We service automated stores and build our own test equipment.
We need a small prototype warehouse robot that fetches trays in a mock-up aisle, so that our engineers can develop navigation and tray handling on it.

1. Two robots a year, built and repaired in our own workshop. A wheel must come off with hand tools only.
2. It drives forwards at 0.25 m/s or more, moves straight sideways to line up with a tray, and turns on the spot in a 600 mm aisle. The floor is dry, level and sealed, with joints that step up to 3 mm.
3. It is at most 450 mm long, 320 mm wide and 420 mm high, everything included. It weighs no more than 6.5 kg, so that one person can lift it onto a bench.
4. It picks up our trays from the floor. A tray is 120 mm wide and 70 mm deep, and weighs up to 1 kg with its load centred. Its feet leave an opening underneath that is 110 mm wide and 15 mm high.
5. It raises the tray by at least 80 mm within 3 s. The tray must stay up if power is lost.
6. A stop button on top cuts the wheels and the lift but leaves the controls and the radio link running. People will hit it hard: allow for 150 N.
7. It senses racks and legs, all taller than 250 mm, on all four sides. An operator elsewhere sees the pick-up point and the floor for 400 mm beyond it, over Wi-Fi.
8. It runs for 2.5 hours on a charge.
9. It will be bumped. A 30 N push on the upper body, from the front or the rear, must not break anything.

**Design reasoning**

**What the tray and the aisle ask**

The tray decides most of the layout. Whatever goes under it must fit 15 mm, and 1 kg then hangs ahead of the wheels. I expect the robot to weigh about 5.7 kg, with its centre of mass about 117 mm up and roughly midway between the axles. Both are estimates until it is weighed.

The other load cases are a 150 N palm on the stop button, 30 N pushes at about 200 mm height, and about 40 N on a deck when someone pushes a plug home.

**Moving sideways without tipping forwards**

Straight sideways travel rules out two driven wheels with castors. Four steered wheels would need four more motors. That leaves three omni wheels or four mecanum wheels.

Three wheels on a 115 mm radius put the front pair only 57 mm ahead of the middle. With the load centre at 212 mm, braking tips the robot at (5.7 × 57 − 1 × 155) / (5.7 × 117 + 1 × 130) = 0.2 g. Four mecanum wheels on a 160 mm wheelbase give (5.7 × 80 − 1 × 132) / 797 = 0.4 g. The controller ramps at 1.5 m/s², or 0.15 g, so I take the mecanum wheels: a catalogue set, 60 mm across and 32 mm wide.

The pack lies over the rear motors. Its 0.455 kg, 171 mm behind the front axle, takes back more than half of the tray's tipping moment. If the robot still nods with the lift up, two prongs of the base, 6 mm off the floor and reaching 125 mm past the front axle, touch after 2.7 degrees. Two more reach 116 mm past the rear axle. Pushes at the roof set both lengths, as point 9 of the check shows.

**Drives that set the width**

Each wheel has its own 12 V gearmotor with a 56:1 gearbox and an encoder. At 90 rpm rated, a 30 mm radius gives 0.28 m/s. Speeding up 6.7 kg at 1.5 m/s² takes 10 N, or 0.075 N m a wheel. A 3 mm step asks more: 23 N on a front wheel × 13 mm = 0.30 N m. The motor is rated at 0.45 N m, and its driver's current limit holds it to 1.37 N m.

The wheel overhangs the gearbox boss by 24 mm to its middle and 40 mm to its outer edge. The hardest load on the 6 mm shafts is a palm on the stop button, which puts 150 × 168 / 160 / 2 + 14 = 93 N on each rear wheel. At that edge, 93 N × 39 mm gives about 190 MPa where the shaft's flat begins, or 210 MPa with the palm on the button's rear edge. Even S235 steel yields only at 235 MPa.

Two gearmotors lie end to end with 3 mm between their tails, so their faces are 170 mm apart. Clamp, gap, hub and wheel add 46 mm a side, which makes 262 mm over the wheels' plates. To keep this down, the turned aluminium hubs have flanges only 7.5 mm thick.

**Where the tower can stand**

The controls need height, because the floor area is full of motors. Posts at the corners would land on the motor clamps. I stand four 20 × 20 slotted aluminium posts between the axles, where the rear pair clears the clamps by 4 mm. Slots let brackets and boards sit at any height, which suits a prototype better than a folded box with fixed holes.

The lower deck carries the power and driver boards, and the upper deck carries the router. The controller board and the computer stand outside the right-hand posts.

The stop button sits 46 mm behind the rear posts' screws. Its 150 N bends the 3 mm roof at 6.9 N m across 239 mm of sheet, about 19 MPa on average and more near the screws and the button's hole. The button is 8 mm behind the rear axle, so the palm's 1.2 N m doesn't tip the robot against its own 4.5 N m. On the button's rear edge it is 4.2 N m, which may rock it onto the rear prongs.

**Getting under the tray**

A lifting platform would need the robot itself to pass under 15 mm. A gripper needs a second drive. Two fork tines need neither. Each is 3 mm aluminium, 20 mm wide, with a 1 mm rubber pad. On the stops their tops are 5 mm above the floor; at the lower end switch they are at 8 mm. Tops at 13 mm would do on an even floor, but front wheels on a 3 mm joint lift the tips by 6 mm, and 19 mm is too high for the opening. Across both they measure 90 mm, inside the 110 mm opening. The controller travels with the forks 20 mm higher and lowers them only in front of a tray.

The base's front prongs reach 28 mm past the tray's near edge, 38 to 67 mm out from its sides. No rack leg or neighbouring tray's foot may stand there, which is to be checked in the mock-up aisle.

**A lift that stays up**

A steep 8 mm lead screw runs back under load. A 2 mm one locks, but needs about 800 rpm, two end bearings and a column of its own. A rack can be printed in one piece with an upright, so I use a module 2 rack and a 17-tooth pinion on a worm gearmotor that rides on the carriage. The worm locks itself.

Tray and carriage weigh 1.39 kg, or 13.6 N. The motor gives 0.38 N m / 17 mm × 0.93 = 20.8 N rated, at 42 mm/s.

Two 9 mm miniature rails guide the carriage. A 140 mm rail less a 40 mm block leaves 100 mm of travel. The tray hangs 70 mm ahead of the rails, so each block carries 0.35 N m, little for this size. Ledges on the uprights stop the blocks below, and the sensor heads stop them above. Hall switches are centred 3 mm before each stop. Each trips a little sooner, so the controller must run on to its centre by the motor's own feedback.

Driving one side only is a trade-off. In normal lifting it adds 13.6 N × 114 mm / 2 = 0.8 N m to each block. I estimate that the left block lags by just under 1 mm at the top, and that the tines differ by 0.3 mm. This is to be measured.

**Stopping, seeing and supply**

The stop button's closed contact feeds the coil of a relay in the motor supply, so a broken wire also stops the robot. The controller and router are fed ahead of that relay.

Ten range sensors look out: six from two bands round the rear and sides, four from the lift's heads. The rear prongs end 66 mm behind the rear sensors, so the controller takes that off their readings. The camera under the roof looks 55 degrees down.

An 11.1 V, 5 Ah pack holds 55.5 Wh, an average of 22 W over 2.5 hours. The computer has its own power bank.

**Making two a year**

Moulds make no sense for two a year. The flat pieces are laser-cut: the base in 6061-T6, the roof, decks and forks in 5052-H32, and only the forks are bent. Posts are sawn from 6063-T6 profile and tapped. Clamps, brackets, uprights, carriage and bands are printed in PETG, with brass inserts where machine screws thread into them. Each print needs a broad face to lie on, and its main bending should run along the layers where it can.

**Cables, assembly and service**

Motor leads rise through a lined slot in the lower deck. The lift motor's lead hangs in a loop between a post and the carriage. Most wires hang free between their plugs, and a few are tied.

Drives go on the base first, then saddles, wheels and posts. Slot nuts with sprung balls are pushed down the posts before the roof closes them. Lower deck, lift, controller, upper deck, bands and roof follow, and the battery is strapped in near the end.

One set screw frees a wheel. The front motors lie partly under the lower deck, so they are a slower job.

**Check against the brief**

1. Workshop build, wheel off by hand tools: met.
2. Speed: 0.28 m/s at 12 V, but 0.28 × 11.1 / 12 = 0.26 m/s on the pack's 11.1 V, and less as it empties. So it isn't shown for a whole charge: the speed at the lowest voltage has to be worked out, and may need a lower gear ratio. Sideways travel: to be tested for slip. Turning: met, 510 mm over the fork tips. Floor joints: the body clears 3 mm, but the wheels' tabs lie just over 1 mm inside the tread, so steps are to be tested.
3. Size: met, about 448 × 274 × 364 mm with cables, power bank and button. The length is 252 + 196 mm, from the fork tips to the rear prongs' ends, and leaves 2 mm, so it is to be measured on each robot. Mass: estimated 5.7 kg, to be weighed.
4. Tray: met on an even floor, 8 mm at the lower switch and 90 mm wide. Not shown where the front wheels stand on a 3 mm joint: that lifts the fork tips by 3 × 332 / 160 = 6 mm, to 8 + 6 = 14 mm. Under 1 mm is left for the tolerances of forks, prints and switches, which have to be added up; lowering the forks to their stops would gain 3 mm. There are 4 mm under the tines on an even floor, but only 4 − 3 × 172 / 160 = 0.8 mm under their tips where the rear wheels stand on the joint, so picking up across a joint has to be tested.
5. Lift: met by calculation. The tray rises 87 mm between the switches, and the full 94 mm stroke takes 2.2 s. Holding: met by the worm.
6. Stop: met in the circuit; the 150 N push is to be tested.
7. Sensing: all four sides have sensors at about 210 mm height, but anything lower goes unseen. The front pair stands 227 mm apart with 25 degree beams, so a thin leg midway is missed within 113 / tan 12.5° = 510 mm. The front needs another sensor in its middle before release. The other gaps between beams are to be worked out and tested. View: met by geometry, about 500 mm beyond the forks. The carriage hides the tines' heels but not their tips, and a raised tray hides the floor just beyond it. That strip stays open until the buyer says whether it must be seen with a tray up. The picture over Wi-Fi is to be tested.
8. Run time: to be tested, with the computer's draw: the power bank's 10 Ah × 3.7 V = 37 Wh fall just short of 5 V × 3 A × 2.5 h = 37.5 Wh at full load, even before losses, so a larger one may be needed.
9. Pushes: about 4 MPa in the left upright's column, 14 MPa in its foot, 9 MPa in a band and 70 MPa in the aluminium base under the upright. PETG bears about 40 MPa along its layers and 6061-T6 yields at 240 MPa, so breakage is unlikely; to be tested. The robot does rock, from 5.7 × 9.81 × 80 / 205 = 22 N, and sooner from behind with a tray on the forks. At this height the prongs catch it both ways. A steady 30 N at the roof asks for more: 30 × 336 / (5.7 × 9.81) = 180 mm from the middle to the prongs' ends, before the lean and a tray are counted. At the rear, the lean raises the push by 10 mm and brings the weight 6 mm nearer to the ends, which makes 30 × 346 / (5.7 × 9.81) + 6 = 192 mm. The rear prongs reach 196 mm, of the 198 mm that the 450 mm limit allows. In front, a raised tray leans out to 218 mm, which makes (30 × 346 + 5.7 × 9.81 × 6 + 9.81 × 218) / (6.7 × 9.81) = 196 mm, and the prongs reach 205 mm. With the whole weight on the rear pair, 28 N × 77 mm gives 60 MPa at each root, which the aluminium takes. So a steady push isn't yet shown to be caught: 4 mm to spare at the rear is too close for an estimated mass, and below about 5.6 kg it is gone. The robot must be weighed and, if too light, ballasted low down, and the push at the roof is to be tested. A 30 N push that comes suddenly at the roof and is held there also brings a swing of (10.1 − 4.5) N m × 6 / 116 = 0.3 J onto the rear prongs. From behind, with a raised tray, it brings (10.1 + 1.3 − 4.5) N m × 6 / 125 = 0.3 J onto the front ones. Both pairs have almost nothing left to stop such a swing. The push can still tip the robot over, forwards or backwards, if the wheels don't roll, and a fall may break it. For such a push the need is missed, because the wheelbase is short. This stays open: the prongs must grow, so the buyer has to be asked for more than 450 mm of length. How far a real push slackens as the robot leans away has to be tried, and the model has nothing more against it.

design.py (build123d, millimetres) builds the pieces and their assembly, and ends with product, the parts list, where each made piece names the folder of its shop programs. Its other words: bodies: what moves as one, the first standing still; joins: how the copies of a body hold; joints: a tree, each at 0 in the pose drawn; holds_by: the pair that keeps a setting, or hand, or load; stops: copies that meet at the end of a range; couples: gears, screws, belts and cables; rolls: how it runs on the floor; cables: drawn only; order: each copy with the way it comes from, and how far; show: about six seconds of the product at work; along: threaded on before the wire is fixed; carries: the load of its use; yearly: how many are made in a year; spec: the ratings, loads, sizes and flows of such a product; drives: what moves each axis; tools: tool points with their payload; unit: two parts of one bought reducer or screw. Part 1 of 3:

FILE: design.py
"""Warehouse robot prototype: four mecanum wheels, an open tower of slotted posts and a rack-driven fork lift.
x runs along the axles, +y toward the forks; the origin is on the floor between the wheels."""
from functools import cache
from math import acos, copysign, cos, degrees, dist, pi, radians, sin, tan

from build123d import *


CUT = Mode.SUBTRACT
SIDES = (-1, 1)
CORNERS = [(-1, -1), (1, -1), (-1, 1), (1, 1)]
CORNER_NAMES = ["rear left", "rear right", "front left", "front right"]
CLEAR = {2: 2.4, 2.5: 2.9, 3: 3.4, 4: 4.5, 5: 5.5}  # clearance holes by thread
PILOT = {2.2: 1.9, 2.9: 2.5}  # pilot holes for tapping screws
SINK_D = {3: 6.72, 4: 8.96, 5: 9.2}  # countersunk heads under the base: ISO 10642 M3 and M4, ISO 7046 M5
LEAD_IN, PRINT_PLAY = 0.4, 0.2

# Mecanum wheels, a catalogue set 60 x 32: tabs and nuts stay over 1 mm inside the tread
WHEEL_R, WHEEL_W, WHEEL_X, AXLE_Y = 30, 32, 115, 80
ROLLERS, ROLLER_ANGLE, ROLLER_D, ROLLER_END_D, ROLLER_L = 8, 45, 13, 8.6, 30.5
ROLLER_AT = WHEEL_R - ROLLER_D / 2
SLEEVE_D, SLEEVE_BORE, SLEEVE_L, SLEEVE_EDGE, ROLLER_AXLE_D = 6, 3.06, 30.6, 0.2, 3
STAR_T, STAR_BEND_R, STAR_BORE = 1.2, 1.2, 14.2
TAB_GAP, TAB_R, TAB_HOLE, TAB_FOOT = 31, 2.4, 2.05, 18
ROLLER_THREAD, ROLLER_THREAD_L, ROLLER_NUT = 2, 3.4, (4, 1.2)
SLOT_W, SLOT_ROOT = 1.5, 5.5
TAB_TOP = ROLLER_AT + TAB_R
TAB_CORNER = (TAB_GAP / 2 - (WHEEL_W / 2 - STAR_T) * sin(radians(ROLLER_ANGLE))) / cos(radians(ROLLER_ANGLE))
TAB_SETBACK = STAR_BEND_R * tan(radians(ROLLER_ANGLE / 2))
TAB_START = TAB_CORNER - TAB_SETBACK
TAB_REACH = (TAB_GAP / 2 * cos(radians(ROLLER_ANGLE)) - TAB_CORNER) / cos(radians(ROLLER_ANGLE)) - TAB_SETBACK
WHEEL_BOLTS, WHEEL_PCD = 3, 23
SPACER_D, SPACER_L, SPACER_BORE, SPACER_SPIGOT, SPACER_EDGE = 30, WHEEL_W - 2 * STAR_T, 12, 14, 0.3
HUB_D, HUB_T, HUB_SPIGOT, HUB_SPIGOT_L, SET_SCREW, SET_SCREW_L = 30, 7.5, 11.95, 10, 4, 12  # shorter than the set's own hub

# Gearmotor, JGB37 face: six M3 on 31, boss 12, D shaft 6 at 7 off centre
GEARBOX_D, GEARBOX_L, GEARBOX_PCD, GEARBOX_X = 37, 27, 31, 85
SHAFT_D, SHAFT_L, SHAFT_FLAT, SHAFT_OFF, BOSS_D, BOSS_L = 6, 21, 2.5, 7, 12, 6
CAN_D, CAN_L, FLUX_RING_D, FLUX_RING_L, FLUX_SEAM, FLUX_SEAM_ANGLE = 36, 50, 38, 36, 0.6, 150
GEAR_RATIO = 56
MOTOR_Y = AXLE_Y + SHAFT_OFF
CLAMP_R, CLAMP_WALL, CLAMP_SLEEVE, CLAMP_SINK, CLAMP_SINK_D = 22, 5, 6, 2, 6.4
CLAMP_FOOT, CLAMP_FOOT_H, CLAMP_BOLT = 31, 9, 26
CLAMP_BOLT_X = GEARBOX_X + (CLAMP_WALL - CLAMP_SLEEVE) / 2
NUT_TRAP, NUT_TRAP_H = 5.8, 5

# Base, tower and roof
PLATE_T, DECK_T, BASE_Z = 3, 2, 6
BASE_TOP = BASE_Z + PLATE_T
BASE_HALF, BASE_END, WING_X, WING_Y = 94, 119, 130, 47
PRONG_X, PRONG_FROM, PRONG_TO, PRONG_IN, PRONG_KNEE, MOUTH_HALF = 127, 112, 205, 98, 160, 58
TAIL_IN, TAIL_TO = 70, 196  # rear prongs; with the forks they set the robot's length
POST, POST_L, POST_X, POST_YS, POST_CORE, POST_THREAD = 20, 324, 83, (-42, 14), 4.2, 14
SLOT_MOUTH, SLOT_LIP, SLOT_WIDE, SLOT_WALL, SLOT_DEEP, SLOT_FLOOR = 6.2, 1.8, 11, 3.4, 6.1, 5.6  # 20 series profile, slot 6
POSTS = [(s * POST_X, y) for y in POST_YS for s in SIDES]
POST_IN, POST_OUT, POST_BACK = POST_X - POST / 2, POST_X + POST / 2, POST_YS[0] - POST / 2
KEY_W, KEY_H = 5.8, 1.5  # rib that clocks a print in a post's slot
ROOF, ROOF_R, ROOF_Y, ROOF_Z = 250, 20, 6, BASE_TOP + POST_L
ROOF_TOP = ROOF_Z + PLATE_T
STOP_Y, STOP_HOLE, STOP_TRAVEL = -88, 22.3, 4
SCANNER_Y, SCANNER_HOLES, SCANNER_CABLE = 30, (40, 42), (0, -13)
BRACKET_L, BRACKET_H, BRACKET_T, GUSSET_T, BRACKET_BOLT, BRACKET_INSERT = 25, 26, 5, 3, 19, 17
DECK_HALF, DECK_R = POST_IN - 0.5, 6
UPPER_Z, UPPER_Y = 246, (-68, 112)
LOWER_Z, LOWER_Y, DECK_SLOT, DECK_SLOT_Y = 70, (-52, 78), (64, 14), 16
DECK_SCREWS = [(s * (POST_IN - BRACKET_INSERT), y) for y in POST_YS for s in SIDES]

# Battery
BAG_L, BAG_W, BAG_H, BAG_R, BAG_WALL, BAG_Y, BAG_Z = 140, 56, 47, 6, 3, -91, 56
BINDING_W, BINDING_T = 7, 1.5
SADDLE_X, SADDLE_W, SADDLE_BACK, SADDLE_FRONT, SADDLE_LEG = 40, 28, 21.5, 22.5, 30
SADDLE_SCREW, SADDLE_PITCH, TUNNEL_H, TUNNEL_ROOF = 24.5, 16, 2.5, 2
STRAP_W, STRAP_T = 18, 1.2

# Range sensors and their bands
BAND_Z, BAND_H, BAND_T, BAND_SIDE, BAND_BACK = 196, 17, 4, 124, -127
BAND_LINE = [(20, BAND_BACK), (86, BAND_BACK), (BAND_SIDE, -70), (BAND_SIDE, 14)]
BAND_ARM_T, BAND_ARM_H, BAND_TAB_T, BAND_TAB_H, BAND_BOLT = 4, 14, 5, 32, 23
BAND_FLANGE_W, BAND_FLANGE_T, BAND_CHEEK_BOLT = 12, 6, 8
SENSOR_X, SENSOR_Y, SENSOR_PITCH, SENSOR_DROP, PILLAR_W, PILLAR_T = 45, 0, 20, 3, 6, 9
BAND_TIES_X, BAND_TIES_Y, TIE_W, TIE_T = (27, 70), (-22, -55), 3, 1
PCB_T = 1.6

# Lift: MGN9 rails with MGN9H blocks, module 2 rack
LIFT = 100
UPRIGHT_X, UPRIGHT_Y, UPRIGHT_W, UPRIGHT_H, UPRIGHT_T, UPRIGHT_TOP_T = 110, 142, 24, 182, 14, 10
RACK_UPRIGHT_T = 16  # flat outside, to lie on the printer's bed
SHIM_T, SHIM_X, SHIM_Y = 5, (-7, 17), (-28, 34)
UPRIGHT_Z = BASE_TOP + SHIM_T
FOOT_T, FOOT_W, FOOT_TOE, LEDGE = 6, 16, 30, 7
FOOT_INSERTS, FOOT_SCREW = [(7, -6), (7, 6)], (7, 22)
GROOVE_W, GROOVE_DEEP, GROOVE_Y, GROOVE_Z = 2, 1.5, 5.5, (42, 164)
RAIL_W, RAIL_H, RAIL_Z, RAIL_L, RAIL_END, RAIL_PITCH = 9, 6.5, 45, 140, 7.5, 20
SHOULDER_W, SHOULDER_H = 2, 1.2  # the rail's reference edge
RAIL_HOLES = [RAIL_END + k * RAIL_PITCH for k in range(7)]
RAIL_SCREWS = [RAIL_Z + z for z in RAIL_HOLES[1::2]]
BLOCK_W, BLOCK_L, BLOCK_H, BLOCK_HOLES, BLOCK_THREAD, BLOCK_CAP, BLOCK_WIPER = 20, 40, 10, (15, 16), 3, 3.5, 1.5
BLOCK_Z = RAIL_Z + BLOCK_L / 2
MODULE, TEETH, PRESSURE, BACKLASH, GEAR_W = 2, 17, 20, 0.5, 8
PITCH_R, RACK_Y, RACK_GAPS = MODULE * TEETH / 2, 124, range(-2, 18)
PINION_Y, PINION_Z, PINION_HUB_D, PINION_PLAY, PINION_SCREW_X, PINION_SCREW_L = RACK_Y - PITCH_R, 95.5, 18, 1, 7, 6
GUARD_R, GUARD_T, GUARD_GAP = PITCH_R + MODULE + 1.5, 2, 1
HEAD_Z, HEAD_SLEEVE_H, HEAD_SOCKET, HEAD_WALL, HEAD_STOP = BLOCK_Z + BLOCK_L / 2 + LIFT, 15, 11, 3, 6
HEAD_H, HEAD_PANEL_Z, HEAD_PANEL_T, HEAD_X, HEAD_Y, HEAD_SENSOR_Y = 32, 13, 8, (-10, 17), (-30, 20), -15
CHEEK_X, CHEEK_T, CHEEK_TIP, CHEEK_Z, CHEEK_KNEE = UPRIGHT_X - BLOCK_H, 5.5, 172, 47, (108, 120)
BEAM_Y, BEAM_Z, BEAM_R, LIP_Y, LIP_Z, LIP = (86, 98), (62, 83), 14, (128, 153), (85.5, 88.5), 3
FORK_BEAM_Y, FORK_BEAM_Z, FORK_BEAM_HAUNCH = (158, CHEEK_TIP), (CHEEK_Z, 71), 4
FORK_X, FORK_Y, FORK_W, FORK_L, FORK_TIP, FORK_BOLTS = 35, CHEEK_TIP, 20, 80, 12, (53, 65)  # the tines lie between the front prongs
FORK_Z = 1  # low enough to enter a tray with the front wheels on a 3 mm joint
FORK_H, FORK_HEEL, FORK_SHANK_R, FORK_PAD_Y, FORK_PAD_T = FORK_BEAM_Z[1] - FORK_Z, 7, 3, (9, 76), 1
# Lift servo, a worm gearmotor with the JGY face: case 46 x 32, four M3 at 18 x 33, D shaft 6
SERVO_W, SERVO_H, SERVO_T, SERVO_AXIS, SERVO_CAN_D, SERVO_CAN_L, SERVO_SHAFT_L = 32, 46, 25, 15, 24.4, 19, 18
SERVO_HOLES = [(s * 9, z) for z in (-9, 24) for s in SIDES]
SERVO_PLATE_T, SERVO_PLATE_Z, SERVO_BOLTS, SERVO_PLAY = 4, (-31, 50), [(s * 10, -25) for s in SIDES], 0.5
HALL_EARLY, HALL_X, HALL_PITCH, MAGNET_Y = 3, 5, 7, 157.5  # the end switches are centred short of the stops
HALL_ZS = (BLOCK_Z + HALL_EARLY, BLOCK_Z + LIFT - HALL_EARLY)

# Boards, with the places of their sockets
STANDOFF_H, STANDOFF_D = 8, 4.2
BOARD_Z = LOWER_Z + DECK_T + STANDOFF_H
POWER_SIZE, POWER_AT, DRIVER_SIZE, BOARD_MARGIN = (88, 56), (0, -22), (64, 46), 4
DRIVERS_AT = [(s * 36, 49) for s in SIDES]
POWER_PORTS = {"battery": (-26, -18), "switch": (16, -18), "logic": (36, -11), "router": (36, 1), "stop": (36, 12), "left": (-24, 20), "right": (-9, 20), "lift": (5, 20)}
DRIVER_PORTS = {"motor a": (-11.5, -17), "motor b": (11.5, -17), "supply": (-15, 15), "ribbon": (9, 16)}
CONTROL_Y, CONTROL_Z, CONTROL_GAP, CONTROL_BOLT_ZS = (-82, 38), (96, 322), 5.4, (102, 220, 308)
CONTROL_X = POST_OUT + CONTROL_GAP
CONTROL_BOLTS = [(y, z) for z in CONTROL_BOLT_ZS for y in POST_YS]
CONTROL_INSIDE = {"lift supply": (-14, 160), "servo": (-14, 175), "left band": (-14, 226), "left head": (-14, 236)}
CONTROL_OUTSIDE = {"supply": (-73, 107), "left ribbon": (-66, 128), "right ribbon": (-66, 152), "right band": (-75, 178), "stop": (-72, 226), "right head": (22, 248), "computer": (26, 236), "limits": (28, 222)}
SOCKET_H = {"XH": 7, "IDC": 9, "VH": 9.5, "XT30": 10}
MCU_AT = (-66, 272)
BOARD_SPACER_L, BOARD_SPACER_W, BOARD_SPACER_SCREW = 34, 16, 16
SPACER_BOLTS = [(y, z + copysign(BOARD_SPACER_SCREW, y)) if z == CONTROL_BOLT_ZS[1] else (y + copysign(BOARD_SPACER_SCREW, y), z) for y, z in CONTROL_BOLTS]
COMPUTER_AT, COMPUTER_SIZE, COMPUTER_LIFT = (10, 152), (85, 56), 10
COMPUTER_HOLES = [(u, v) for v in (-24.5, 24.5) for u in (39, -19)]  # Raspberry Pi pattern, 58 x 49
COMPUTER_X = CONTROL_X + PCB_T + COMPUTER_LIFT
BUCK_AT, BUCK_SIZE, BUCK_HOLES = (61, 141), (47, 65), (40, 58)
BUCK_PLATE_T, BUCK_BOSS_H, BUCK_BOSS_D, BUCK_BOLT_ZS = 3, 5.5, 7, (102, 182)
# The camera's 60 degree field holds the forks at every height, and the floor to 0.5 m beyond them
CAMERA_Y, CAMERA_PITCH, CAMERA_TILT, CAMERA_DROP, CAMERA_HOLES = 108, 28, 55, 24, 28
CAMERA_SEAT, CAMERA_WINDOW, CAMERA_WALL = (40, 36), 20, 4

# Bought units on the tower
ROUTER_AT, ROUTER_SIZE, PAD_T = (0, 57), (110, 104, 27), 3
ROUTER_Z = UPPER_Z + DECK_T + PAD_T
ROUTER_BACK = ROUTER_AT[1] - ROUTER_SIZE[1] / 2
AERIALS, AERIAL_L, AERIAL_D = [(-46, (0.04, -1, 0.07)), (50, (0.16, -1, 0.03))], 118, 12
BANK_SIZE, BANK_CORNER, BANK_TURN, BANK_TIE_Z, BANK_JACK_Z = (53, 27, 139), (-90.2, -31.7), -28, 101, 19
TOGGLE_SIZE, TOGGLE_Z, TOGGLE_THROW = (20, 15, 29), 139, 14
SMALL_BUCK_AT, SMALL_BUCK_SIZE, SMALL_BUCK_PAD_X, SMALL_BUCK_PAD_Z = (-104, 234.5), (50, 18, 36), (-100, -76), (198, 254)
SMALL_BUCK_Y = POST_YS[1] - POST / 2 - PAD_T
TIE_MOUNT_Z = 243
XT60_L, XT60_PITCH, LEAD_PLUG_L, PLUG_L = 16, 7.2, 22, 20
BEAM_TIE_X, POST_TIE_Z = 15, 190


def at_x(x):
    """Sketch plane (y, z), facing +x."""
    return Plane.YZ.offset(x)


def at_y(y):
    """Sketch plane (x, z), facing -y."""
    return Plane.XZ.offset(-y)


def at_z(z):
    return Plane.XY.offset(z)


def seat(point, normal, along=None):
    """A place whose z is the normal."""
    return Location(Plane(origin=point, x_dir=along, z_dir=normal))


def rect(u, v, r=0, mode=Mode.ADD):
    """A rectangle from u[0] to u[1] and v[0] to v[1] in the open sketch."""
    with Locations(((u[0] + u[1]) / 2, (v[0] + v[1]) / 2)):
        size = abs(u[1] - u[0]), abs(v[1] - v[0])
        RectangleRounded(*size, r, mode=mode) if r else Rectangle(*size, mode=mode)


def circles(points, d, mode=Mode.ADD):
    with Locations(*points):
        Circle(d / 2, mode=mode)


def both(half):
    return -half, half


def grid(w, h, u=0, v=0):
    return [(u + a * w / 2, v + b * h / 2) for a, b in CORNERS]


def ring_of(d, count, start=0):
    return [(d / 2 * cos(a), d / 2 * sin(a)) for a in (radians(start + k * 360 / count) for k in range(count))]


def holes(plane, points, d, depth):
    """Holes from the plane, along its normal if depth is positive."""
    with BuildSketch(plane) as sketch:
        circles(points, d)
    extrude(sketch.sketch, amount=depth, mode=CUT)


def posts(plane, points, d, height):
    with BuildSketch(plane) as sketch:
        circles(points, d)
    extrude(sketch.sketch, amount=height)


def block(x, y, z, r=0, mode=Mode.ADD):
    with BuildSketch(at_z(z[0])) as sketch:
        rect(x, y, r)
    extrude(sketch.sketch, amount=z[1] - z[0], mode=mode)


def turned(*profile, mode=Mode.ADD):
    """A profile of (radius, z) revolved about z."""
    with BuildSketch(Plane.XZ) as sketch:
        Polygon(*profile, align=None)
    revolve(sketch.sketch, Axis.Z, mode=mode)


def corners_at(sketch, points):
    return [v for v in sketch.vertices() if any(dist((v.X, v.Y), p) < 0.01 for p in points)]


ORIGIN = [(0, 0)]
GEARBOX_HOLES = ring_of(GEARBOX_PCD, 6, 30)
WHEEL_HOLES = ring_of(WHEEL_PCD, WHEEL_BOLTS)
POWER_HOLES = grid(*(s - 2 * BOARD_MARGIN for s in POWER_SIZE))
DRIVER_HOLES = grid(*(s - 2 * BOARD_MARGIN for s in DRIVER_SIZE))
STANDOFFS = [(x + u, y + v) for (x, y), pattern in [(POWER_AT, POWER_HOLES), *((at, DRIVER_HOLES) for at in DRIVERS_AT)] for u, v in pattern]
CLAMP_BOLTS = [(sx * CLAMP_BOLT_X, sy * MOTOR_Y + k * CLAMP_BOLT) for sx, sy in CORNERS for k in SIDES]
SADDLE_BOLTS = [(s * SADDLE_X + k * SADDLE_PITCH / 2, SADDLE_SCREW - MOTOR_Y) for s in SIDES for k in SIDES]
UPRIGHT_BOLTS = [(s * (UPRIGHT_X + x), UPRIGHT_Y + y) for s in SIDES for x, y in FOOT_INSERTS]
TOE_BOLTS = [(s * (UPRIGHT_X + FOOT_SCREW[0]), UPRIGHT_Y + FOOT_SCREW[1]) for s in SIDES]
CAMERA_BOLTS = [(s * CAMERA_PITCH / 2, CAMERA_Y) for s in SIDES]
BASE_BOLTS = {3: CLAMP_BOLTS + SADDLE_BOLTS, 4: UPRIGHT_BOLTS + TOE_BOLTS, 5: POSTS}


# Frame

def make_base_plate():
    half = [(TAIL_IN, -BASE_END), (TAIL_IN, -TAIL_TO), (BASE_HALF, -TAIL_TO), (BASE_HALF, -WING_Y), (WING_X, -WING_Y), (WING_X, WING_Y), (BASE_HALF, WING_Y), (BASE_HALF, PRONG_FROM),
            (PRONG_X, PRONG_FROM), (PRONG_X, PRONG_TO), (PRONG_IN, PRONG_TO), (PRONG_IN, PRONG_KNEE), (MOUTH_HALF, BASE_END)]
    with BuildPart() as part:
        with BuildSketch() as outline:
            Polygon(*half, *[(-x, y) for x, y in reversed(half)], align=None)
            toes = corners_at(outline, [(s * x, y) for s in SIDES for x, y in ((PRONG_X, PRONG_TO), (BASE_HALF, -TAIL_TO))])
            others = [(v.X, v.Y) for v in outline.vertices() if v not in toes]
            fillet(toes, 10)
            fillet(corners_at(outline, others), 3)
        extrude(amount=PLATE_T)
        for thread, points in BASE_BOLTS.items():
            with Locations(*[seat((x, y, 0), (0, 0, -1)) for x, y in points]):
                CounterSinkHole(CLEAR[thread] / 2, SINK_D[thread] / 2, counter_sink_angle=90)
    return part.part


def make_roof():
    with BuildPart() as part:
        with BuildSketch():
            with Locations((0, ROOF_Y)):
                RectangleRounded(ROOF, ROOF, ROOF_R)
            circles(POSTS, CLEAR[5], CUT)
            circles([(0, STOP_Y)], STOP_HOLE, CUT)  # 22 mm panel device
            circles(CAMERA_BOLTS, CLEAR[3], CUT)
            circles(grid(*SCANNER_HOLES, 0, SCANNER_Y), 3, CUT)
            circles([SCANNER_CABLE], 8, CUT)
        extrude(amount=PLATE_T)
    return part.part


def make_upper_deck():
    with BuildPart() as part:
        with BuildSketch():
            rect(both(DECK_HALF), UPPER_Y, DECK_R)
            circles(DECK_SCREWS, CLEAR[3], CUT)
        extrude(amount=DECK_T)
    return part.part


def make_lower_deck():
    with BuildPart() as part:
        with BuildSketch():
            rect(both(DECK_HALF), LOWER_Y, DECK_R)
            circles(DECK_SCREWS, CLEAR[3], CUT)
            circles(STANDOFFS, STANDOFF_D, CUT)  # self-clinching standoffs
            with Locations((0, DECK_SLOT_Y)):
                SlotOverall(*DECK_SLOT, mode=CUT)  # way for the motor leads
        extrude(amount=DECK_T)
    return part.part


def post_section():
    half = POST / 2
    flank = [(half, SLOT_MOUTH / 2), (half - SLOT_LIP, SLOT_MOUTH / 2), (half - SLOT_LIP, SLOT_WIDE / 2), (half - SLOT_WALL, SLOT_WIDE / 2), (half - SLOT_DEEP, SLOT_FLOOR / 2)]
    with BuildSketch() as section:
        RectangleRounded(POST, POST, 1.5)
        with PolarLocations(0, 4):
            Polygon(*flank, *[(u, -v) for u, v in reversed(flank)], align=None, mode=CUT)
        Circle(POST_CORE / 2, mode=CUT)
    return section.sketch


def make_post():
    section = post_section()
    with BuildPart() as part:
        extrude(section, amount=POST_L)
        holes(at_z(0), ORIGIN, 5, POST_THREAD)  # tapped M5
        holes(at_z(POST_L), ORIGIN, 5, -POST_THREAD)
    return part.part


def make_deck_bracket_right():
    with BuildPart() as part:
        block((-BRACKET_L, 0), both(POST / 2), (-BRACKET_T, 0))
        block((-BRACKET_T, 0), both(POST / 2), (-BRACKET_H, 0))
        with BuildSketch(at_y(POST / 2)):
            Polygon((-BRACKET_L, -BRACKET_T), (-BRACKET_T, -BRACKET_H), (-BRACKET_T, -BRACKET_T), align=None)
        extrude(amount=GUSSET_T)
        block((0, KEY_H), both(KEY_W / 2), (-BRACKET_BOLT / 2, 0))
        holes(at_x(0), [(0, -BRACKET_BOLT)], CLEAR[4], -BRACKET_T)
        holes(at_z(0), [(-BRACKET_INSERT, 0)], 4, -BRACKET_T)  # M3 insert
    return part.part


def make_deck_bracket_left():
    return mirror(make_deck_bracket_right(), Plane.XZ)


# Drives

def motor_clamp(up):
    """z along the shaft from the gearbox's face; up is the sign of y that points away from the base."""
    floor = -up * (WHEEL_R - BASE_TOP)
    foot = floor + up * CLAMP_FOOT_H
    with BuildPart() as part:
        with BuildSketch(at_z(-CLAMP_SLEEVE)):
            Circle(CLAMP_R)
            rect(both(CLAMP_R), (floor, 0))
            rect(both(CLAMP_FOOT), (floor, foot))
            rect(both(CLAMP_FOOT), (floor, 2 * floor), mode=CUT)
        extrude(amount=CLAMP_SLEEVE + CLAMP_WALL)
        bore = GEARBOX_D / 2 + PRINT_PLAY
        turned((0, 0), (bore, 0), (bore, LEAD_IN - CLAMP_SLEEVE), (bore + LEAD_IN, -CLAMP_SLEEVE), (0, -CLAMP_SLEEVE), mode=CUT)
        holes(at_z(0), [(SHAFT_OFF, 0)], BOSS_D + 2 * PRINT_PLAY, CLAMP_WALL)
        holes(at_z(0), GEARBOX_HOLES, CLEAR[3], CLAMP_WALL)
        with BuildSketch(at_z(CLAMP_WALL)):  # the screw heads' pockets run out through the rim
            with PolarLocations(GEARBOX_PCD / 2 + CLAMP_R / 4, 6, 30):
                SlotCenterToCenter(CLAMP_R / 2, CLAMP_SINK_D)
            Circle(CLAMP_R + 1, mode=Mode.INTERSECT)
            rect(both(CLAMP_FOOT), (floor + up * 2, 2 * floor), mode=CUT)
        extrude(amount=-CLAMP_SINK, mode=CUT)
        bolts = [(k * CLAMP_BOLT, CLAMP_BOLT_X - GEARBOX_X) for k in SIDES]
        holes(at_y(foot), bolts, CLEAR[3], up * CLAMP_FOOT_H)
        with BuildSketch(at_y(foot)):
            with Locations(*bolts):
                RegularPolygon(NUT_TRAP / 2, 6, major_radius=False, rotation=30)
        extrude(amount=up * NUT_TRAP_H, mode=CUT)
    return part.part


def make_motor_clamp_a():
    return motor_clamp(-1)


def make_motor_clamp_b():
    return mirror(make_motor_clamp_a(), Plane.XZ)


def star_outline():
    """The flat middle of a wheel plate: eight arms, each as far as its bend."""
    back = TAB_FOOT - SLOT_W
    step = 2 * pi / ROLLERS
    shoulder = (TAB_TOP - back * cos(step)) / sin(step)  # where the arm's back meets the next arm's top
    arm = [(TAB_TOP, TAB_START), (TAB_FOOT, TAB_START), (TAB_FOOT, SLOT_ROOT), (back, SLOT_ROOT), (back, shoulder)]
    with BuildSketch() as star:
        Polygon(*[(u * cos(k * step) - v * sin(k * step), u * sin(k * step) + v * cos(k * step)) for k in range(ROLLERS) for u, v in arm], align=None)
        circles(ORIGIN, STAR_BORE, CUT)
        circles(WHEEL_HOLES, CLEAR[3], CUT)
    return star.sketch


def tab_outline():
    """A tab beyond its bend, which lies along v = 0."""
    with BuildSketch() as tab:
        with BuildLine():
            tip = CenterArc((ROLLER_AT, TAB_REACH), TAB_R, 0, 145)
            Polyline(tip @ 1, (TAB_FOOT, 0), (TAB_TOP, 0), tip @ 0)
        make_face()
        circles([(ROLLER_AT, TAB_REACH)], TAB_HOLE, CUT)
    return tab.sketch


@cache
def make_wheel_plate_a():
    star, outline = star_outline(), tab_outline()
    hinge = Axis((0, TAB_START, STAR_T + STAR_BEND_R), (1, 0, 0))
    with BuildPart() as tab:
        with BuildSketch(at_y(TAB_START)):
            rect((TAB_FOOT, TAB_TOP), (0, STAR_T))
        revolve(axis=hinge, revolution_arc=ROLLER_ANGLE)
        extrude(outline.moved(Pos(0, TAB_START)).rotate(hinge, ROLLER_ANGLE), amount=STAR_T)
    with BuildPart() as part:
        extrude(star, amount=STAR_T)
        with PolarLocations(0, ROLLERS):
            add(tab.part)
    return part.part


def make_wheel_plate_b():
    return mirror(make_wheel_plate_a(), Plane.XZ)


def make_wheel_spacer():
    r, spigot, bore, end = SPACER_D / 2, SPACER_SPIGOT / 2, SPACER_BORE / 2, WHEEL_W / 2
    half = [(r, SPACER_L / 2), (spigot, SPACER_L / 2), (spigot, end - SPACER_EDGE), (spigot - SPACER_EDGE, end), (bore + SPACER_EDGE, end), (bore, end - SPACER_EDGE)]
    with BuildPart() as part:
        turned(*half, *[(u, -z) for u, z in reversed(half)])
        holes(at_z(-end), WHEEL_HOLES, CLEAR[3], WHEEL_W)
    return part.part


def make_hub():
    r, spigot, bore, c = HUB_D / 2, HUB_SPIGOT / 2, SHAFT_D / 2, LEAD_IN
    with BuildPart() as part:
        turned((bore + c, -HUB_T), (r - c, -HUB_T), (r, c - HUB_T), (r, -c), (r - c, 0), (spigot, 0), (spigot, HUB_SPIGOT_L - c), (spigot - c, HUB_SPIGOT_L), (bore, HUB_SPIGOT_L), (bore, c - HUB_T))
        holes(at_z(0), WHEEL_HOLES, 3, -HUB_T)  # tapped M3
        holes(at_x(0), [(0, -HUB_T / 2)], SET_SCREW, -r)  # tapped M4, onto the shaft's flat
    return part.part


def make_roller():
    with BuildPart() as part:
        with BuildSketch(Plane.XZ):
            with BuildLine():
                crown = ThreePointArc((ROLLER_END_D / 2, -ROLLER_L / 2), (ROLLER_D / 2, 0), (ROLLER_END_D / 2, ROLLER_L / 2))
                Polyline(crown @ 1, (SLEEVE_D / 2, ROLLER_L / 2), (SLEEVE_D / 2, -ROLLER_L / 2), crown @ 0)
            make_face()
        revolve(axis=Axis.Z)
    return part.part


def make_roller_sleeve():
    with BuildPart() as part:
        Cylinder(SLEEVE_D / 2, SLEEVE_L)
        chamfer(part.edges().filter_by(GeomType.CIRCLE), SLEEVE_EDGE)
        Hole(SLEEVE_BORE / 2)
    return part.part


def make_roller_axle():
    """The nuts draw both tabs onto its shoulders, which keep the roller's end play."""
    half = [(ROLLER_AXLE_D / 2, TAB_GAP / 2), (ROLLER_THREAD / 2, TAB_GAP / 2), (ROLLER_THREAD / 2, TAB_GAP / 2 + ROLLER_THREAD_L), (0, TAB_GAP / 2 + ROLLER_THREAD_L)]
    with BuildPart() as part:
        turned(*half, *[(r, -z) for r, z in reversed(half)])
    return part.part


def make_gearbox():
    with BuildPart() as part:
        posts(at_z(0), ORIGIN, GEARBOX_D, -GEARBOX_L)
        chamfer(part.edges().filter_by(GeomType.CIRCLE), LEAD_IN)
        posts(at_z(0), [(SHAFT_OFF, 0)], BOSS_D, BOSS_L)
        holes(at_z(-6), ORIGIN, GEARBOX_D - 3, 9 - GEARBOX_L)
        holes(at_z(BOSS_L), [(SHAFT_OFF, 0)], SHAFT_D + 0.04, -13)
        holes(at_z(-GEARBOX_L), ORIGIN, 8, 4)
        holes(at_z(0), GEARBOX_HOLES, 3, -5)
    return part.part


def make_output_shaft():
    with BuildPart() as part:
        r = SHAFT_D / 2 - 0.01
        turned((0, -12), (9, -12), (9, -6.2), (r, -6.2), (r, SHAFT_L - LEAD_IN), (r - LEAD_IN, SHAFT_L), (0, SHAFT_L))
        block((-SHAFT_D, -SHAFT_FLAT), both(SHAFT_D), (BOSS_L + 1, SHAFT_L), mode=CUT)
    return part.part


def make_motor_stator():
    r, band = CAN_D / 2, FLUX_RING_D / 2
    with BuildPart() as part:  # can, flux ring, magnets and both bushes
        turned((1.62, 0), (r, 0), (r, -2), (band, -2), (band, -2 - FLUX_RING_L), (r, -2 - FLUX_RING_L), (r, 2 - CAN_L), (r - 2, -CAN_L), (1.62, -CAN_L),
               (1.62, 4 - CAN_L), (r - 1, 4 - CAN_L), (r - 1, -36), (12, -36), (12, -6), (r - 1, -6), (r - 1, -3), (1.62, -3))
        with BuildSketch(at_z(-2)):  # the flux ring's seam
            with PolarLocations(band, 1, FLUX_SEAM_ANGLE):
                Rectangle(FLUX_RING_D - CAN_D, FLUX_SEAM)
        extrude(amount=-FLUX_RING_L, mode=CUT)
    return part.part


def make_motor_rotor():
    s = 1.585
    with BuildPart() as part:  # pinion, armature, commutator and the encoder's magnet disc
        turned((0, 14.5), (3, 14.5), (3, 4), (s, 4), (s, -3.2), (4, -3.2), (4, -8), (11.5, -8), (11.5, -34), (4, -34), (4, 4.2 - CAN_L), (s, 4.2 - CAN_L),
               (s, -CAN_L - 3), (8, -CAN_L - 3), (8, -CAN_L - 5), (3, -CAN_L - 5), (3, -CAN_L - 6.5), (0, -CAN_L - 6.5))
    return part.part


def make_encoder():
    with BuildPart() as part:
        posts(at_z(0), ORIGIN, 31, -2)
        holes(at_z(0), ORIGIN, 6, -2)
        block((12, 21), both(7), (-6, -1))  # six-pin socket
        for s in SIDES:
            block(both(2), (s * 9, s * 11), (-5, -2))  # Hall sensors
    return part.part


# Battery

def make_battery_saddle():
    """x along the motor, the origin on its axis."""
    top, floor, seat_r = BAG_Z - WHEEL_R, BASE_TOP - WHEEL_R, FLUX_RING_D / 2 + PRINT_PLAY
    with BuildPart() as part:
        with BuildSketch(at_x(-SADDLE_W / 2)):
            Polygon((-SADDLE_BACK, 0), (seat_r, 0), (seat_r, floor), (SADDLE_LEG, floor), (SADDLE_LEG, 0), (SADDLE_FRONT, seat_r), (SADDLE_FRONT - 5, top), (-SADDLE_BACK, top), align=None)
            Circle(seat_r, mode=CUT)
        extrude(amount=SADDLE_W)
        block(both(STRAP_W / 2 + 1), both(SADDLE_LEG), (top - TUNNEL_ROOF - TUNNEL_H, top - TUNNEL_ROOF), mode=CUT)
        holes(at_z(floor), [(k * SADDLE_PITCH / 2, SADDLE_SCREW) for k in SIDES], 4, 8)  # M3 inserts
    return part.part


def make_battery_bag():
    with BuildPart() as part:
        with BuildSketch(at_x(-BAG_L / 2)):
            rect(both(BAG_W / 2 - BINDING_T), (BINDING_T, BAG_H - BINDING_T), BAG_R - BINDING_T)
            rect(both(BAG_W / 2), (BINDING_W, BAG_H - BINDING_W))
            rect(both(BAG_W / 2 - BINDING_W), (0, BAG_H))
        extrude(amount=BAG_L)
        with BuildSketch(at_x(-BAG_L / 2)):
            rect(both(BAG_W / 2 - BAG_WALL), (BAG_WALL, BAG_H - BAG_WALL), BAG_R - BAG_WALL)
        extrude(amount=BAG_L - BAG_WALL, mode=CUT)
    return part.part


def make_bag_flap():
    mouth = -BAG_L / 2
    with BuildPart() as part:
        with BuildSketch(at_y(BAG_W / 2 - BINDING_W)):
            with BuildLine():
                inner = ThreePointArc((mouth, BAG_WALL), (mouth - 27, 11), (mouth - 46, 32))
                outer = ThreePointArc((mouth, 0), (mouth - 28.5, 8.5), (mouth - 49, 31))
                Line(inner @ 0, outer @ 0)
                Line(inner @ 1, outer @ 1)
            make_face()
        extrude(amount=BAG_W - 2 * BINDING_W)
    return part.part


def make_bag_binding():
    with BuildPart() as part:  # tape sewn over the bag's seams
        with BuildSketch(at_x(-BAG_L / 2)):
            rect(both(BAG_W / 2), (0, BAG_H), BAG_R)
            rect(both(BAG_W / 2 - BINDING_T), (BINDING_T, BAG_H - BINDING_T), BAG_R - BINDING_T, CUT)
            rect(both(BAG_W / 2), (BINDING_W, BAG_H - BINDING_W), mode=CUT)
            rect(both(BAG_W / 2 - BINDING_W), (0, BAG_H), mode=CUT)
        extrude(amount=BAG_L)
        with BuildSketch(at_x(BAG_L / 2)):
            rect(both(BAG_W / 2), (0, BAG_H), BAG_R)
            rect(both(BAG_W / 2 - BAG_R), (BAG_R, BAG_H - BAG_R), 2, CUT)
        extrude(amount=BAG_R)
    return part.part


def make_battery():  # with its protection board inside
    with BuildPart() as part:
        with BuildSketch(at_x(BAG_L / 2 - BAG_WALL)):
            rect(both(BAG_W / 2 - BAG_WALL), (BAG_WALL, BAG_H - BAG_WALL), BAG_R - BAG_WALL)
        extrude(amount=-BAG_L - 2)
    return part.part


def make_strap():
    low = -TUNNEL_ROOF
    with BuildPart() as part:
        with BuildSketch(at_x(-STRAP_W / 2)):
            rect(both(BAG_W / 2 + STRAP_T), (low - STRAP_T, BAG_H + STRAP_T), BAG_R + STRAP_T)
            rect(both(BAG_W / 2), (low, BAG_H), BAG_R, CUT)
        extrude(amount=STRAP_W)
    return part.part


def make_strap_end():
    with BuildPart() as part:
        with BuildSketch(at_y(-BAG_W / 2 - STRAP_T)):
            rect(both(STRAP_W / 2 + 1), (0, BAG_H - BINDING_W), 2)
        extrude(amount=STRAP_T)
    return part.part


# Range sensors

def band_seats(side=1):
    """Where a band carries its rear, corner and side sensor: (x, y) and the way that it looks."""
    (ax, ay), (bx, by) = BAND_LINE[1:3]
    run = dist((ax, ay), (bx, by))
    seats = [((SENSOR_X, BAND_BACK), (0, -1)), (((ax + bx) / 2, (ay + by) / 2), ((by - ay) / run, (ax - bx) / run)), ((BAND_SIDE, SENSOR_Y), (1, 0))]
    return [((side * x, y), (side * u, v)) for (x, y), (u, v) in seats]


@cache
def make_sensor_band_right():
    inside = [(BAND_LINE[0][0], BAND_LINE[-1][1])]
    with BuildPart() as part:
        with BuildSketch() as plan:
            Polygon(*BAND_LINE, *inside, align=None)
            fillet(corners_at(plan, BAND_LINE[1:3]), 20)
        extrude(amount=BAND_H)
        with BuildSketch(mode=Mode.PRIVATE) as room:
            Polygon((0, BAND_BACK), *BAND_LINE[1:3], (BAND_SIDE, POST_X), (0, POST_X), align=None)
            fillet(corners_at(room, BAND_LINE[1:3]), 20)
        for rim, floor in ((BAND_FLANGE_W, 0), (BAND_T, BAND_FLANGE_T)):
            with BuildSketch(at_z(floor)):
                add(room.sketch)
                offset(amount=-rim)
            extrude(amount=BAND_H, mode=CUT)
        arm = (POST_OUT - BAND_ARM_T, POST_OUT)
        block(arm, (BAND_BACK + 12, POST_BACK), (0, BAND_ARM_H))
        block((POST_IN, POST_OUT), (POST_BACK - BAND_TAB_T, POST_BACK), (0, BAND_TAB_H))
        block((POST_IN, arm[0]), (BAND_BACK + BAND_FLANGE_W - 1, POST_BACK), (0, BAND_FLANGE_T))  # floor beside the arm
        block((POST_IN - BAND_TAB_T, POST_IN), (POST_BACK - BAND_TAB_T, POST_BACK + POST - 2), (0, BAND_H))  # cheek on the post's inner face
        holes(at_x(POST_IN), [(POST_YS[0], BAND_CHEEK_BOLT)], CLEAR[4], -BAND_TAB_T)
        block((POST_X - KEY_W / 2, POST_X + KEY_W / 2), (POST_BACK, POST_BACK + KEY_H), (0, BAND_ARM_H))
        holes(at_y(POST_BACK), [(POST_X, BAND_BOLT)], CLEAR[4], BAND_TAB_T)
        for (x, y), (u, v) in band_seats():
            face = Plane((x, y, BAND_H - SENSOR_DROP), (-v, u, 0), (u, v, 0))
            with BuildSketch(face):
                for k in SIDES:
                    rect([k * SENSOR_PITCH / 2 + w for w in both(PILLAR_W / 2)], (SENSOR_DROP - BAND_H, SENSOR_DROP))
            extrude(amount=-PILLAR_T)
            holes(face, [(k * SENSOR_PITCH / 2, 0) for k in SIDES], PILOT[2.9], -PILLAR_T)
    return part.part


def make_sensor_band_left():
    return mirror(make_sensor_band_right(), Plane.YZ)


def make_range_sensor():
    with BuildPart() as part:
        with BuildSketch():
            SlotOverall(25.5, 7)
            rect(both(7.6), both(5.6))
            circles([(k * SENSOR_PITCH / 2, 0) for k in SIDES], 3.1, CUT)
        extrude(amount=PCB_T)
        block(both(2.2), (-3.7, -1.3), (PCB_T, PCB_T + 1))
        posts(at_z(PCB_T), [(2.54 * (k - 2.5), 4.3) for k in range(6)], 1.2, 1)
    return part.part


def make_sensor_plug():
    with BuildPart() as part:
        block(both(7.6), (SENSOR_DROP + 0.1, SENSOR_DROP + 2.6), (-14, 0))
    return part.part


# Lift

def upright(foot_t, top_t):
    """The right-hand form: x outward from the rail's face, z up from the shim."""
    top, ledge = HEAD_Z - UPRIGHT_Z, RAIL_Z - UPRIGHT_Z
    face = lambda z: foot_t + (top_t - foot_t) * (z - FOOT_T) / (top - FOOT_T)
    with BuildPart() as part:
        with BuildSketch(at_y(UPRIGHT_W / 2)):
            Polygon((0, 0), (foot_t, 0), (foot_t, FOOT_T), (top_t, top), (top_t, UPRIGHT_H), (0, UPRIGHT_H), align=None)
        extrude(amount=UPRIGHT_W)
        chamfer(part.faces().sort_by(Axis.Z)[-1].edges(), LEAD_IN)
        with BuildSketch() as foot:
            rect((0, FOOT_W), (-UPRIGHT_W / 2, FOOT_TOE))
            fillet(corners_at(foot, [(FOOT_W, FOOT_TOE)]), 8)
            circles([FOOT_SCREW], CLEAR[4], CUT)
        extrude(amount=FOOT_T)
        block((-LEDGE, 0), both(UPRIGHT_W / 2), (0, ledge))  # the rail stands on it, and it is the block's lower stop
        with BuildSketch(at_z(ledge)):
            edge = -RAIL_W / 2
            Polygon((0, edge), (-SHOULDER_H, edge), (-SHOULDER_H, edge - SHOULDER_W), (0, edge - SHOULDER_W - SHOULDER_H), align=None)
        extrude(amount=RAIL_L - RAIL_END)
        with BuildSketch(*[at_y(k * GROOVE_Y + GROOVE_W / 2) for k in SIDES]):
            Polygon(*[(face(z) - GROOVE_DEEP, z) for z in GROOVE_Z], *[(foot_t, z) for z in reversed(GROOVE_Z)], align=None)
        extrude(amount=GROOVE_W, mode=CUT)
        holes(at_x(0), [(0, z - UPRIGHT_Z) for z in RAIL_SCREWS], 4, foot_t)  # M3 inserts for the rail
        holes(at_z(0), FOOT_INSERTS, 5, 10)  # M4 inserts
        holes(at_x(top_t), [(0, top + HEAD_SOCKET / 2)], PILOT[2.9], -8)
    return part.part


def make_upright():
    return mirror(upright(UPRIGHT_T, UPRIGHT_TOP_T), Plane.YZ)


def make_rack_upright():
    body, pitch, slope = upright(RACK_UPRIGHT_T, RACK_UPRIGHT_T), pi * MODULE, tan(radians(PRESSURE))
    line, gaps = RACK_Y - UPRIGHT_Y, [PINION_Z - UPRIGHT_Z + k * pi * MODULE for k in RACK_GAPS]
    tip, root = line - MODULE, line + 1.25 * MODULE
    half = lambda y: pitch / 4 + BACKLASH / 4 - (y - line) * slope
    with BuildPart() as part:
        add(body)
        with BuildSketch(at_x(0)):
            rect((tip, 4 - UPRIGHT_W / 2), (gaps[0] - pitch / 2, gaps[-1] + pitch * 0.75))
            with Locations(*[(0, z) for z in gaps]):
                Polygon((tip, -half(tip)), (root, -half(root)), (root, half(root)), (tip, half(tip)), align=None, mode=CUT)
        extrude(amount=GEAR_W)
        holes(at_y(UPRIGHT_W / 2), [(HALL_X, z - UPRIGHT_Z + k * HALL_PITCH / 2) for z in HALL_ZS for k in SIDES], PILOT[2.2], 6)  # end switches
    return part.part


def make_upright_shim():
    with BuildPart() as part:
        with BuildSketch() as plan:
            rect(SHIM_X, SHIM_Y)
            fillet(corners_at(plan, [(SHIM_X[1], SHIM_Y[1])]), 10)
            circles([*FOOT_INSERTS, FOOT_SCREW], CLEAR[4], CUT)
        extrude(amount=SHIM_T)
    return part.part


HEAD_SENSORS = [((HEAD_X[1], HEAD_SENSOR_Y), (1, 0)), ((sum(HEAD_X) / 2, HEAD_Y[1]), (0, 1))]


def sensor_head(top_t):
    """The right-hand form, in the upright's x and y. Its inner wall is the lift's upper stop."""
    socket_x, socket_y = (-PRINT_PLAY, top_t + PRINT_PLAY), both(UPRIGHT_W / 2 + PRINT_PLAY)
    with BuildPart() as part:
        block((-HEAD_STOP, socket_x[1] + HEAD_WALL), both(socket_y[1] + HEAD_WALL), (0, HEAD_SLEEVE_H))
        with BuildSketch(at_z(HEAD_PANEL_Z)) as panel:
            rect(HEAD_X, HEAD_Y)
            rect((HEAD_X[0], HEAD_X[1] - HEAD_PANEL_T), (HEAD_Y[0], HEAD_Y[1] - HEAD_PANEL_T), mode=CUT)
        extrude(amount=HEAD_H - HEAD_PANEL_Z)
        block(socket_x, socket_y, (0, HEAD_SOCKET), mode=CUT)
        holes(at_x(socket_x[1]), [(0, HEAD_SOCKET / 2)], CLEAR[3], HEAD_WALL)
        for (x, y), (u, v) in HEAD_SENSORS:
            holes(Plane((x, y, HEAD_H - SENSOR_DROP), (-v, u, 0), (u, v, 0)), [(k * SENSOR_PITCH / 2, 0) for k in SIDES], PILOT[2.9], -PILLAR_T)
    return part.part


def make_sensor_head_left():
    return mirror(sensor_head(UPRIGHT_TOP_T), Plane.YZ)


def make_sensor_head_right():
    head = sensor_head(RACK_UPRIGHT_T)
    with BuildPart() as part:
        add(head)
        block((-HEAD_STOP, GEAR_W + 0.5), (HEAD_Y[0], 4.5 - UPRIGHT_W / 2), (0, HEAD_SLEEVE_H), mode=CUT)  # way for the rack
    return part.part


def make_rail():
    with BuildPart() as part:
        block((-RAIL_H, 0), both(RAIL_W / 2), (0, RAIL_L))
        for k in SIDES:
            block((-5.2, -3.8), (k * RAIL_W / 2, k * (RAIL_W / 2 - 0.8)), (0, RAIL_L), mode=CUT)
        points = [(0, z) for z in RAIL_HOLES]
        holes(at_x(0), points, 3.5, -RAIL_H)
        holes(at_x(-RAIL_H), points, 6, 3.5)
    return part.part


def make_rail_block():
    with BuildPart() as part:
        for short, step in ((BLOCK_CAP + BLOCK_WIPER, 0), (BLOCK_WIPER, 0.3), (0, 0.6)):  # steel body, end caps, wipers
            block((step - BLOCK_H, -2), both(BLOCK_W / 2 - step), both(BLOCK_L / 2 - short))
        block((-RAIL_H - 0.05, 0), both(RAIL_W / 2 + 0.05), both(BLOCK_L / 2), mode=CUT)
        for k in SIDES:
            block((-5.15, -3.85), (k * (RAIL_W / 2 + 0.05), k * (RAIL_W / 2 - 0.75)), both(BLOCK_L / 2))
        holes(at_x(-BLOCK_H), grid(*BLOCK_HOLES), 3, BLOCK_THREAD)
    return part.part


def make_carriage():
    inner = CHEEK_X - CHEEK_T
    with BuildPart() as part:
        with BuildSketch(at_z(BEAM_Z[0])) as plan:
            rect(both(CHEEK_X), (BEAM_Y[0], CHEEK_TIP))
            rect(both(inner), (BEAM_Y[1], CHEEK_TIP), mode=CUT)
            fillet(corners_at(plan, [(s * inner, BEAM_Y[1]) for s in SIDES]), BEAM_R)
            chamfer(corners_at(plan, [(s * CHEEK_X, BEAM_Y[0]) for s in SIDES]), 4)
        extrude(amount=BEAM_Z[1] - BEAM_Z[0])
        with BuildSketch(at_x(inner), at_x(-CHEEK_X)):
            Polygon((CHEEK_KNEE[0], BEAM_Z[0]), (CHEEK_KNEE[1], CHEEK_Z), (CHEEK_TIP, CHEEK_Z), (CHEEK_TIP, BEAM_Z[0]), align=None)
            Polygon((LIP_Y[0] - 5, BEAM_Z[1]), (LIP_Y[1], BEAM_Z[1]), (LIP_Y[1], LIP_Z[1]), (LIP_Y[0], LIP_Z[1]), align=None)
        extrude(amount=CHEEK_T)
        with BuildSketch(at_z(FORK_BEAM_Z[0])):  # the forks' beam closes the frame beside the blocks
            end = [(inner - FORK_BEAM_HAUNCH, FORK_BEAM_Y[0]), (inner, FORK_BEAM_Y[0] - FORK_BEAM_HAUNCH), (inner, FORK_BEAM_Y[1])]
            Polygon(*end, *[(-x, y) for x, y in reversed(end)], align=None)
        extrude(amount=FORK_BEAM_Z[1] - FORK_BEAM_Z[0])
        soles = part.faces().sort_by(Axis.Z)[0].edges().filter_by(Axis.Y).group_by(Axis.X)
        chamfer(soles[0] + soles[-1], 1)  # lead-in between the blocks
        block((CHEEK_X - SERVO_T - SERVO_PLAY, CHEEK_X), [PINION_Y + w for w in both(SERVO_W / 2 + SERVO_PLAY)], (PINION_Z - SERVO_AXIS - SERVO_PLAY, LIP_Z[1]), mode=CUT)  # room for the servo
        with BuildSketch(at_z(LIP_Z[0])):  # lips over the rail blocks
            for s in SIDES:
                Polygon((s * CHEEK_X, LIP_Y[0]), (s * (CHEEK_X + LIP), LIP_Y[0] + LIP), (s * (CHEEK_X + LIP), LIP_Y[1]), (s * CHEEK_X, LIP_Y[1]), align=None)
        extrude(amount=LIP_Z[1] - LIP_Z[0])
        for x in (inner, -CHEEK_X):
            holes(at_x(x), grid(*BLOCK_HOLES, UPRIGHT_Y, BLOCK_Z), CLEAR[3], CHEEK_T)
        holes(at_y(FORK_Y), [(s * FORK_X, z) for s in SIDES for z in FORK_BOLTS], 4, 8)  # M3 inserts
        holes(at_x(CHEEK_X), [(PINION_Y + y, PINION_Z + z) for y, z in SERVO_BOLTS], 4, -CHEEK_T - 1)
        holes(at_x(CHEEK_X), [(MAGNET_Y, BLOCK_Z)], 6.1, -3)  # magnet for the end switches
    return part.part


def fork_tine():
    """A tine's plan, from the heel's bend to its tip."""
    with BuildSketch() as tine:
        flank = [(FORK_W / 2, FORK_HEEL), (FORK_W / 2, FORK_L - FORK_W), (FORK_TIP / 2, FORK_L)]
        Polygon(*flank, *[(-x, y) for x, y in reversed(flank)], align=None)
        fillet(tine.vertices().group_by(Axis.Y)[-1], 4)
    return tine.sketch


def make_fork():
    tine = fork_tine()
    with BuildPart() as part:
        extrude(tine, amount=PLATE_T)
        with BuildSketch(at_y(FORK_HEEL)):
            rect(both(FORK_W / 2), (0, PLATE_T))
        revolve(axis=Axis((0, FORK_HEEL, FORK_HEEL), (-1, 0, 0)), revolution_arc=90)
        with BuildSketch(at_y(PLATE_T)) as shank:
            rect(both(FORK_W / 2), (FORK_HEEL, FORK_H))
            fillet(shank.vertices().group_by(Axis.Y)[-1], FORK_SHANK_R)
            circles([(0, z - FORK_Z) for z in FORK_BOLTS], CLEAR[3], CUT)
        extrude(amount=PLATE_T)
    return part.part


def make_fork_pad():
    with BuildPart() as part:
        block(both(FORK_TIP / 2), FORK_PAD_Y, (0, FORK_PAD_T))
    return part.part


def make_servo_plate():
    """x toward the rack, z along the servo's shaft. Its rim shuts both nips of the pinion."""
    outer, rim_end = GUARD_R + GUARD_T, PITCH_R - MODULE - GUARD_GAP
    with BuildPart() as part:
        with BuildSketch():
            Circle(outer)
            rect((SERVO_W / 2, outer), both(outer), mode=CUT)
            rect(both(SERVO_W / 2), SERVO_PLATE_Z, 4)
            circles(ORIGIN, PINION_HUB_D + PINION_PLAY, CUT)
            circles(SERVO_HOLES + SERVO_BOLTS, CLEAR[3], CUT)
        extrude(amount=SERVO_PLATE_T)
        with BuildSketch():
            Circle(outer)
            Circle(GUARD_R, mode=CUT)
            rect((rim_end, outer), both(outer), mode=CUT)
        extrude(amount=BLOCK_H + GEAR_W)
        holes(at_y(outer), [(0, PINION_SCREW_X)], 4, 2 * GUARD_T)  # way for the pinion's screw and its key
    return part.part

def make_pinion():
    base, root, tip = PITCH_R * cos(radians(PRESSURE)), PITCH_R - 1.25 * MODULE, PITCH_R + MODULE
    involute = lambda r: tan(acos(base / r)) - acos(base / r)
    half = lambda r: (pi * MODULE - BACKLASH) / 4 / PITCH_R + involute(PITCH_R) - involute(max(r, base))
    flank = [(r * cos(half(r)), r * sin(half(r))) for r in (base, (base + tip) / 2 - 0.5, tip)]
    hub, foot = BLOCK_H - PINION_PLAY, (root - 1, flank[0][1] * (root - 1) / base)
    with BuildSketch() as tooth:
        with BuildLine():
            ThreePointArc(*flank)
            Polyline(flank[0], foot, (foot[0], 0))
            Line(flank[-1], (flank[-1][0], 0))
            mirror(about=Plane.XZ)
        make_face()
    with BuildPart() as part:
        posts(at_z(0), ORIGIN, PINION_HUB_D, hub)
        with BuildSketch(at_z(hub)):
            Circle(root)
            with PolarLocations(0, TEETH):
                add(tooth.sketch)
        extrude(amount=GEAR_W)
        bore, screw = (SHAFT_D + PRINT_PLAY) / 2, [(0, PINION_SCREW_X - PINION_PLAY)]
        with BuildSketch():
            Circle(bore)
            rect(both(bore), (SHAFT_FLAT + PRINT_PLAY / 2, bore), mode=CUT)
        extrude(amount=hub + GEAR_W, mode=CUT)
        turned((0, 0), (bore + LEAD_IN, 0), (0, bore + LEAD_IN), mode=CUT)
        holes(at_y(PINION_HUB_D / 2), screw, CLEAR[3], PINION_HUB_D / 2)
        holes(at_y(PINION_HUB_D / 2), screw, 4, 5)  # M3 insert
    return part.part


def make_servo_case():
    top = SERVO_H - SERVO_AXIS
    with BuildPart() as part:
        block(both(SERVO_W / 2), (-SERVO_AXIS, top), (-SERVO_T, 0), 3)
        posts(at_y(top), [(0, -SERVO_T / 2)], SERVO_CAN_D, -SERVO_CAN_L)
        holes(at_z(0), ORIGIN, SHAFT_D + 0.04, 2 - SERVO_T)
        holes(at_z(-6), ORIGIN, 24.4, -6.4)
        holes(at_z(0), SERVO_HOLES, 3, -5)
    return part.part


def make_servo_shaft():  # with its output gear
    r = SHAFT_D / 2 - 0.01
    with BuildPart() as part:
        turned((0, 3 - SERVO_T), (r, 3 - SERVO_T), (r, -12.2), (12, -12.2), (12, -6.2), (r, -6.2), (r, SERVO_SHAFT_L - LEAD_IN), (r - LEAD_IN, SERVO_SHAFT_L), (0, SERVO_SHAFT_L))
        block(both(SHAFT_D), (SHAFT_FLAT, SHAFT_D), (PINION_PLAY, SERVO_SHAFT_L), mode=CUT)
    return part.part


def make_end_switch():
    with BuildPart() as part:
        block((-13, 5), both(6.5), (0, PCB_T))
        block((-13, -11), both(2), (PCB_T, PCB_T + 3.5))
        block((-9, -4), both(4), (PCB_T, PCB_T + 5))
        holes(at_z(0), [(0, k * HALL_PITCH / 2) for k in SIDES], 2.4, PCB_T)
    return part.part


# Boards and what holds them

def make_power_board():
    with BuildPart() as part:
        with BuildSketch():
            RectangleRounded(*POWER_SIZE, 2)
            circles(POWER_HOLES, 3.2, CUT)
        extrude(amount=PCB_T)
    return part.part


def make_driver_board():
    with BuildPart() as part:
        with BuildSketch():
            RectangleRounded(*DRIVER_SIZE, 2)
            circles(DRIVER_HOLES, 3.2, CUT)
        extrude(amount=PCB_T)
    return part.part


COMPUTER_BOLTS = [(COMPUTER_AT[0] - v, COMPUTER_AT[1] + u) for u, v in COMPUTER_HOLES]


def make_controller_board():
    """Its x and y are the robot's y and z."""
    with BuildPart() as part:
        with BuildSketch():
            rect(CONTROL_Y, CONTROL_Z, 2)
            circles(CONTROL_BOLTS, 4.3, CUT)
            circles(COMPUTER_BOLTS + SPACER_BOLTS, 2.7, CUT)
        extrude(amount=PCB_T)
    return part.part


def make_board_spacer():
    with BuildPart() as part:
        with BuildSketch():
            rect(both(BOARD_SPACER_W / 2), (-POST / 2, BOARD_SPACER_L - POST / 2), 2)
            circles(ORIGIN, CLEAR[4], CUT)
            circles([(0, BOARD_SPACER_SCREW)], PILOT[2.2], CUT)  # it stays on the board
        extrude(amount=CONTROL_GAP)
    return part.part
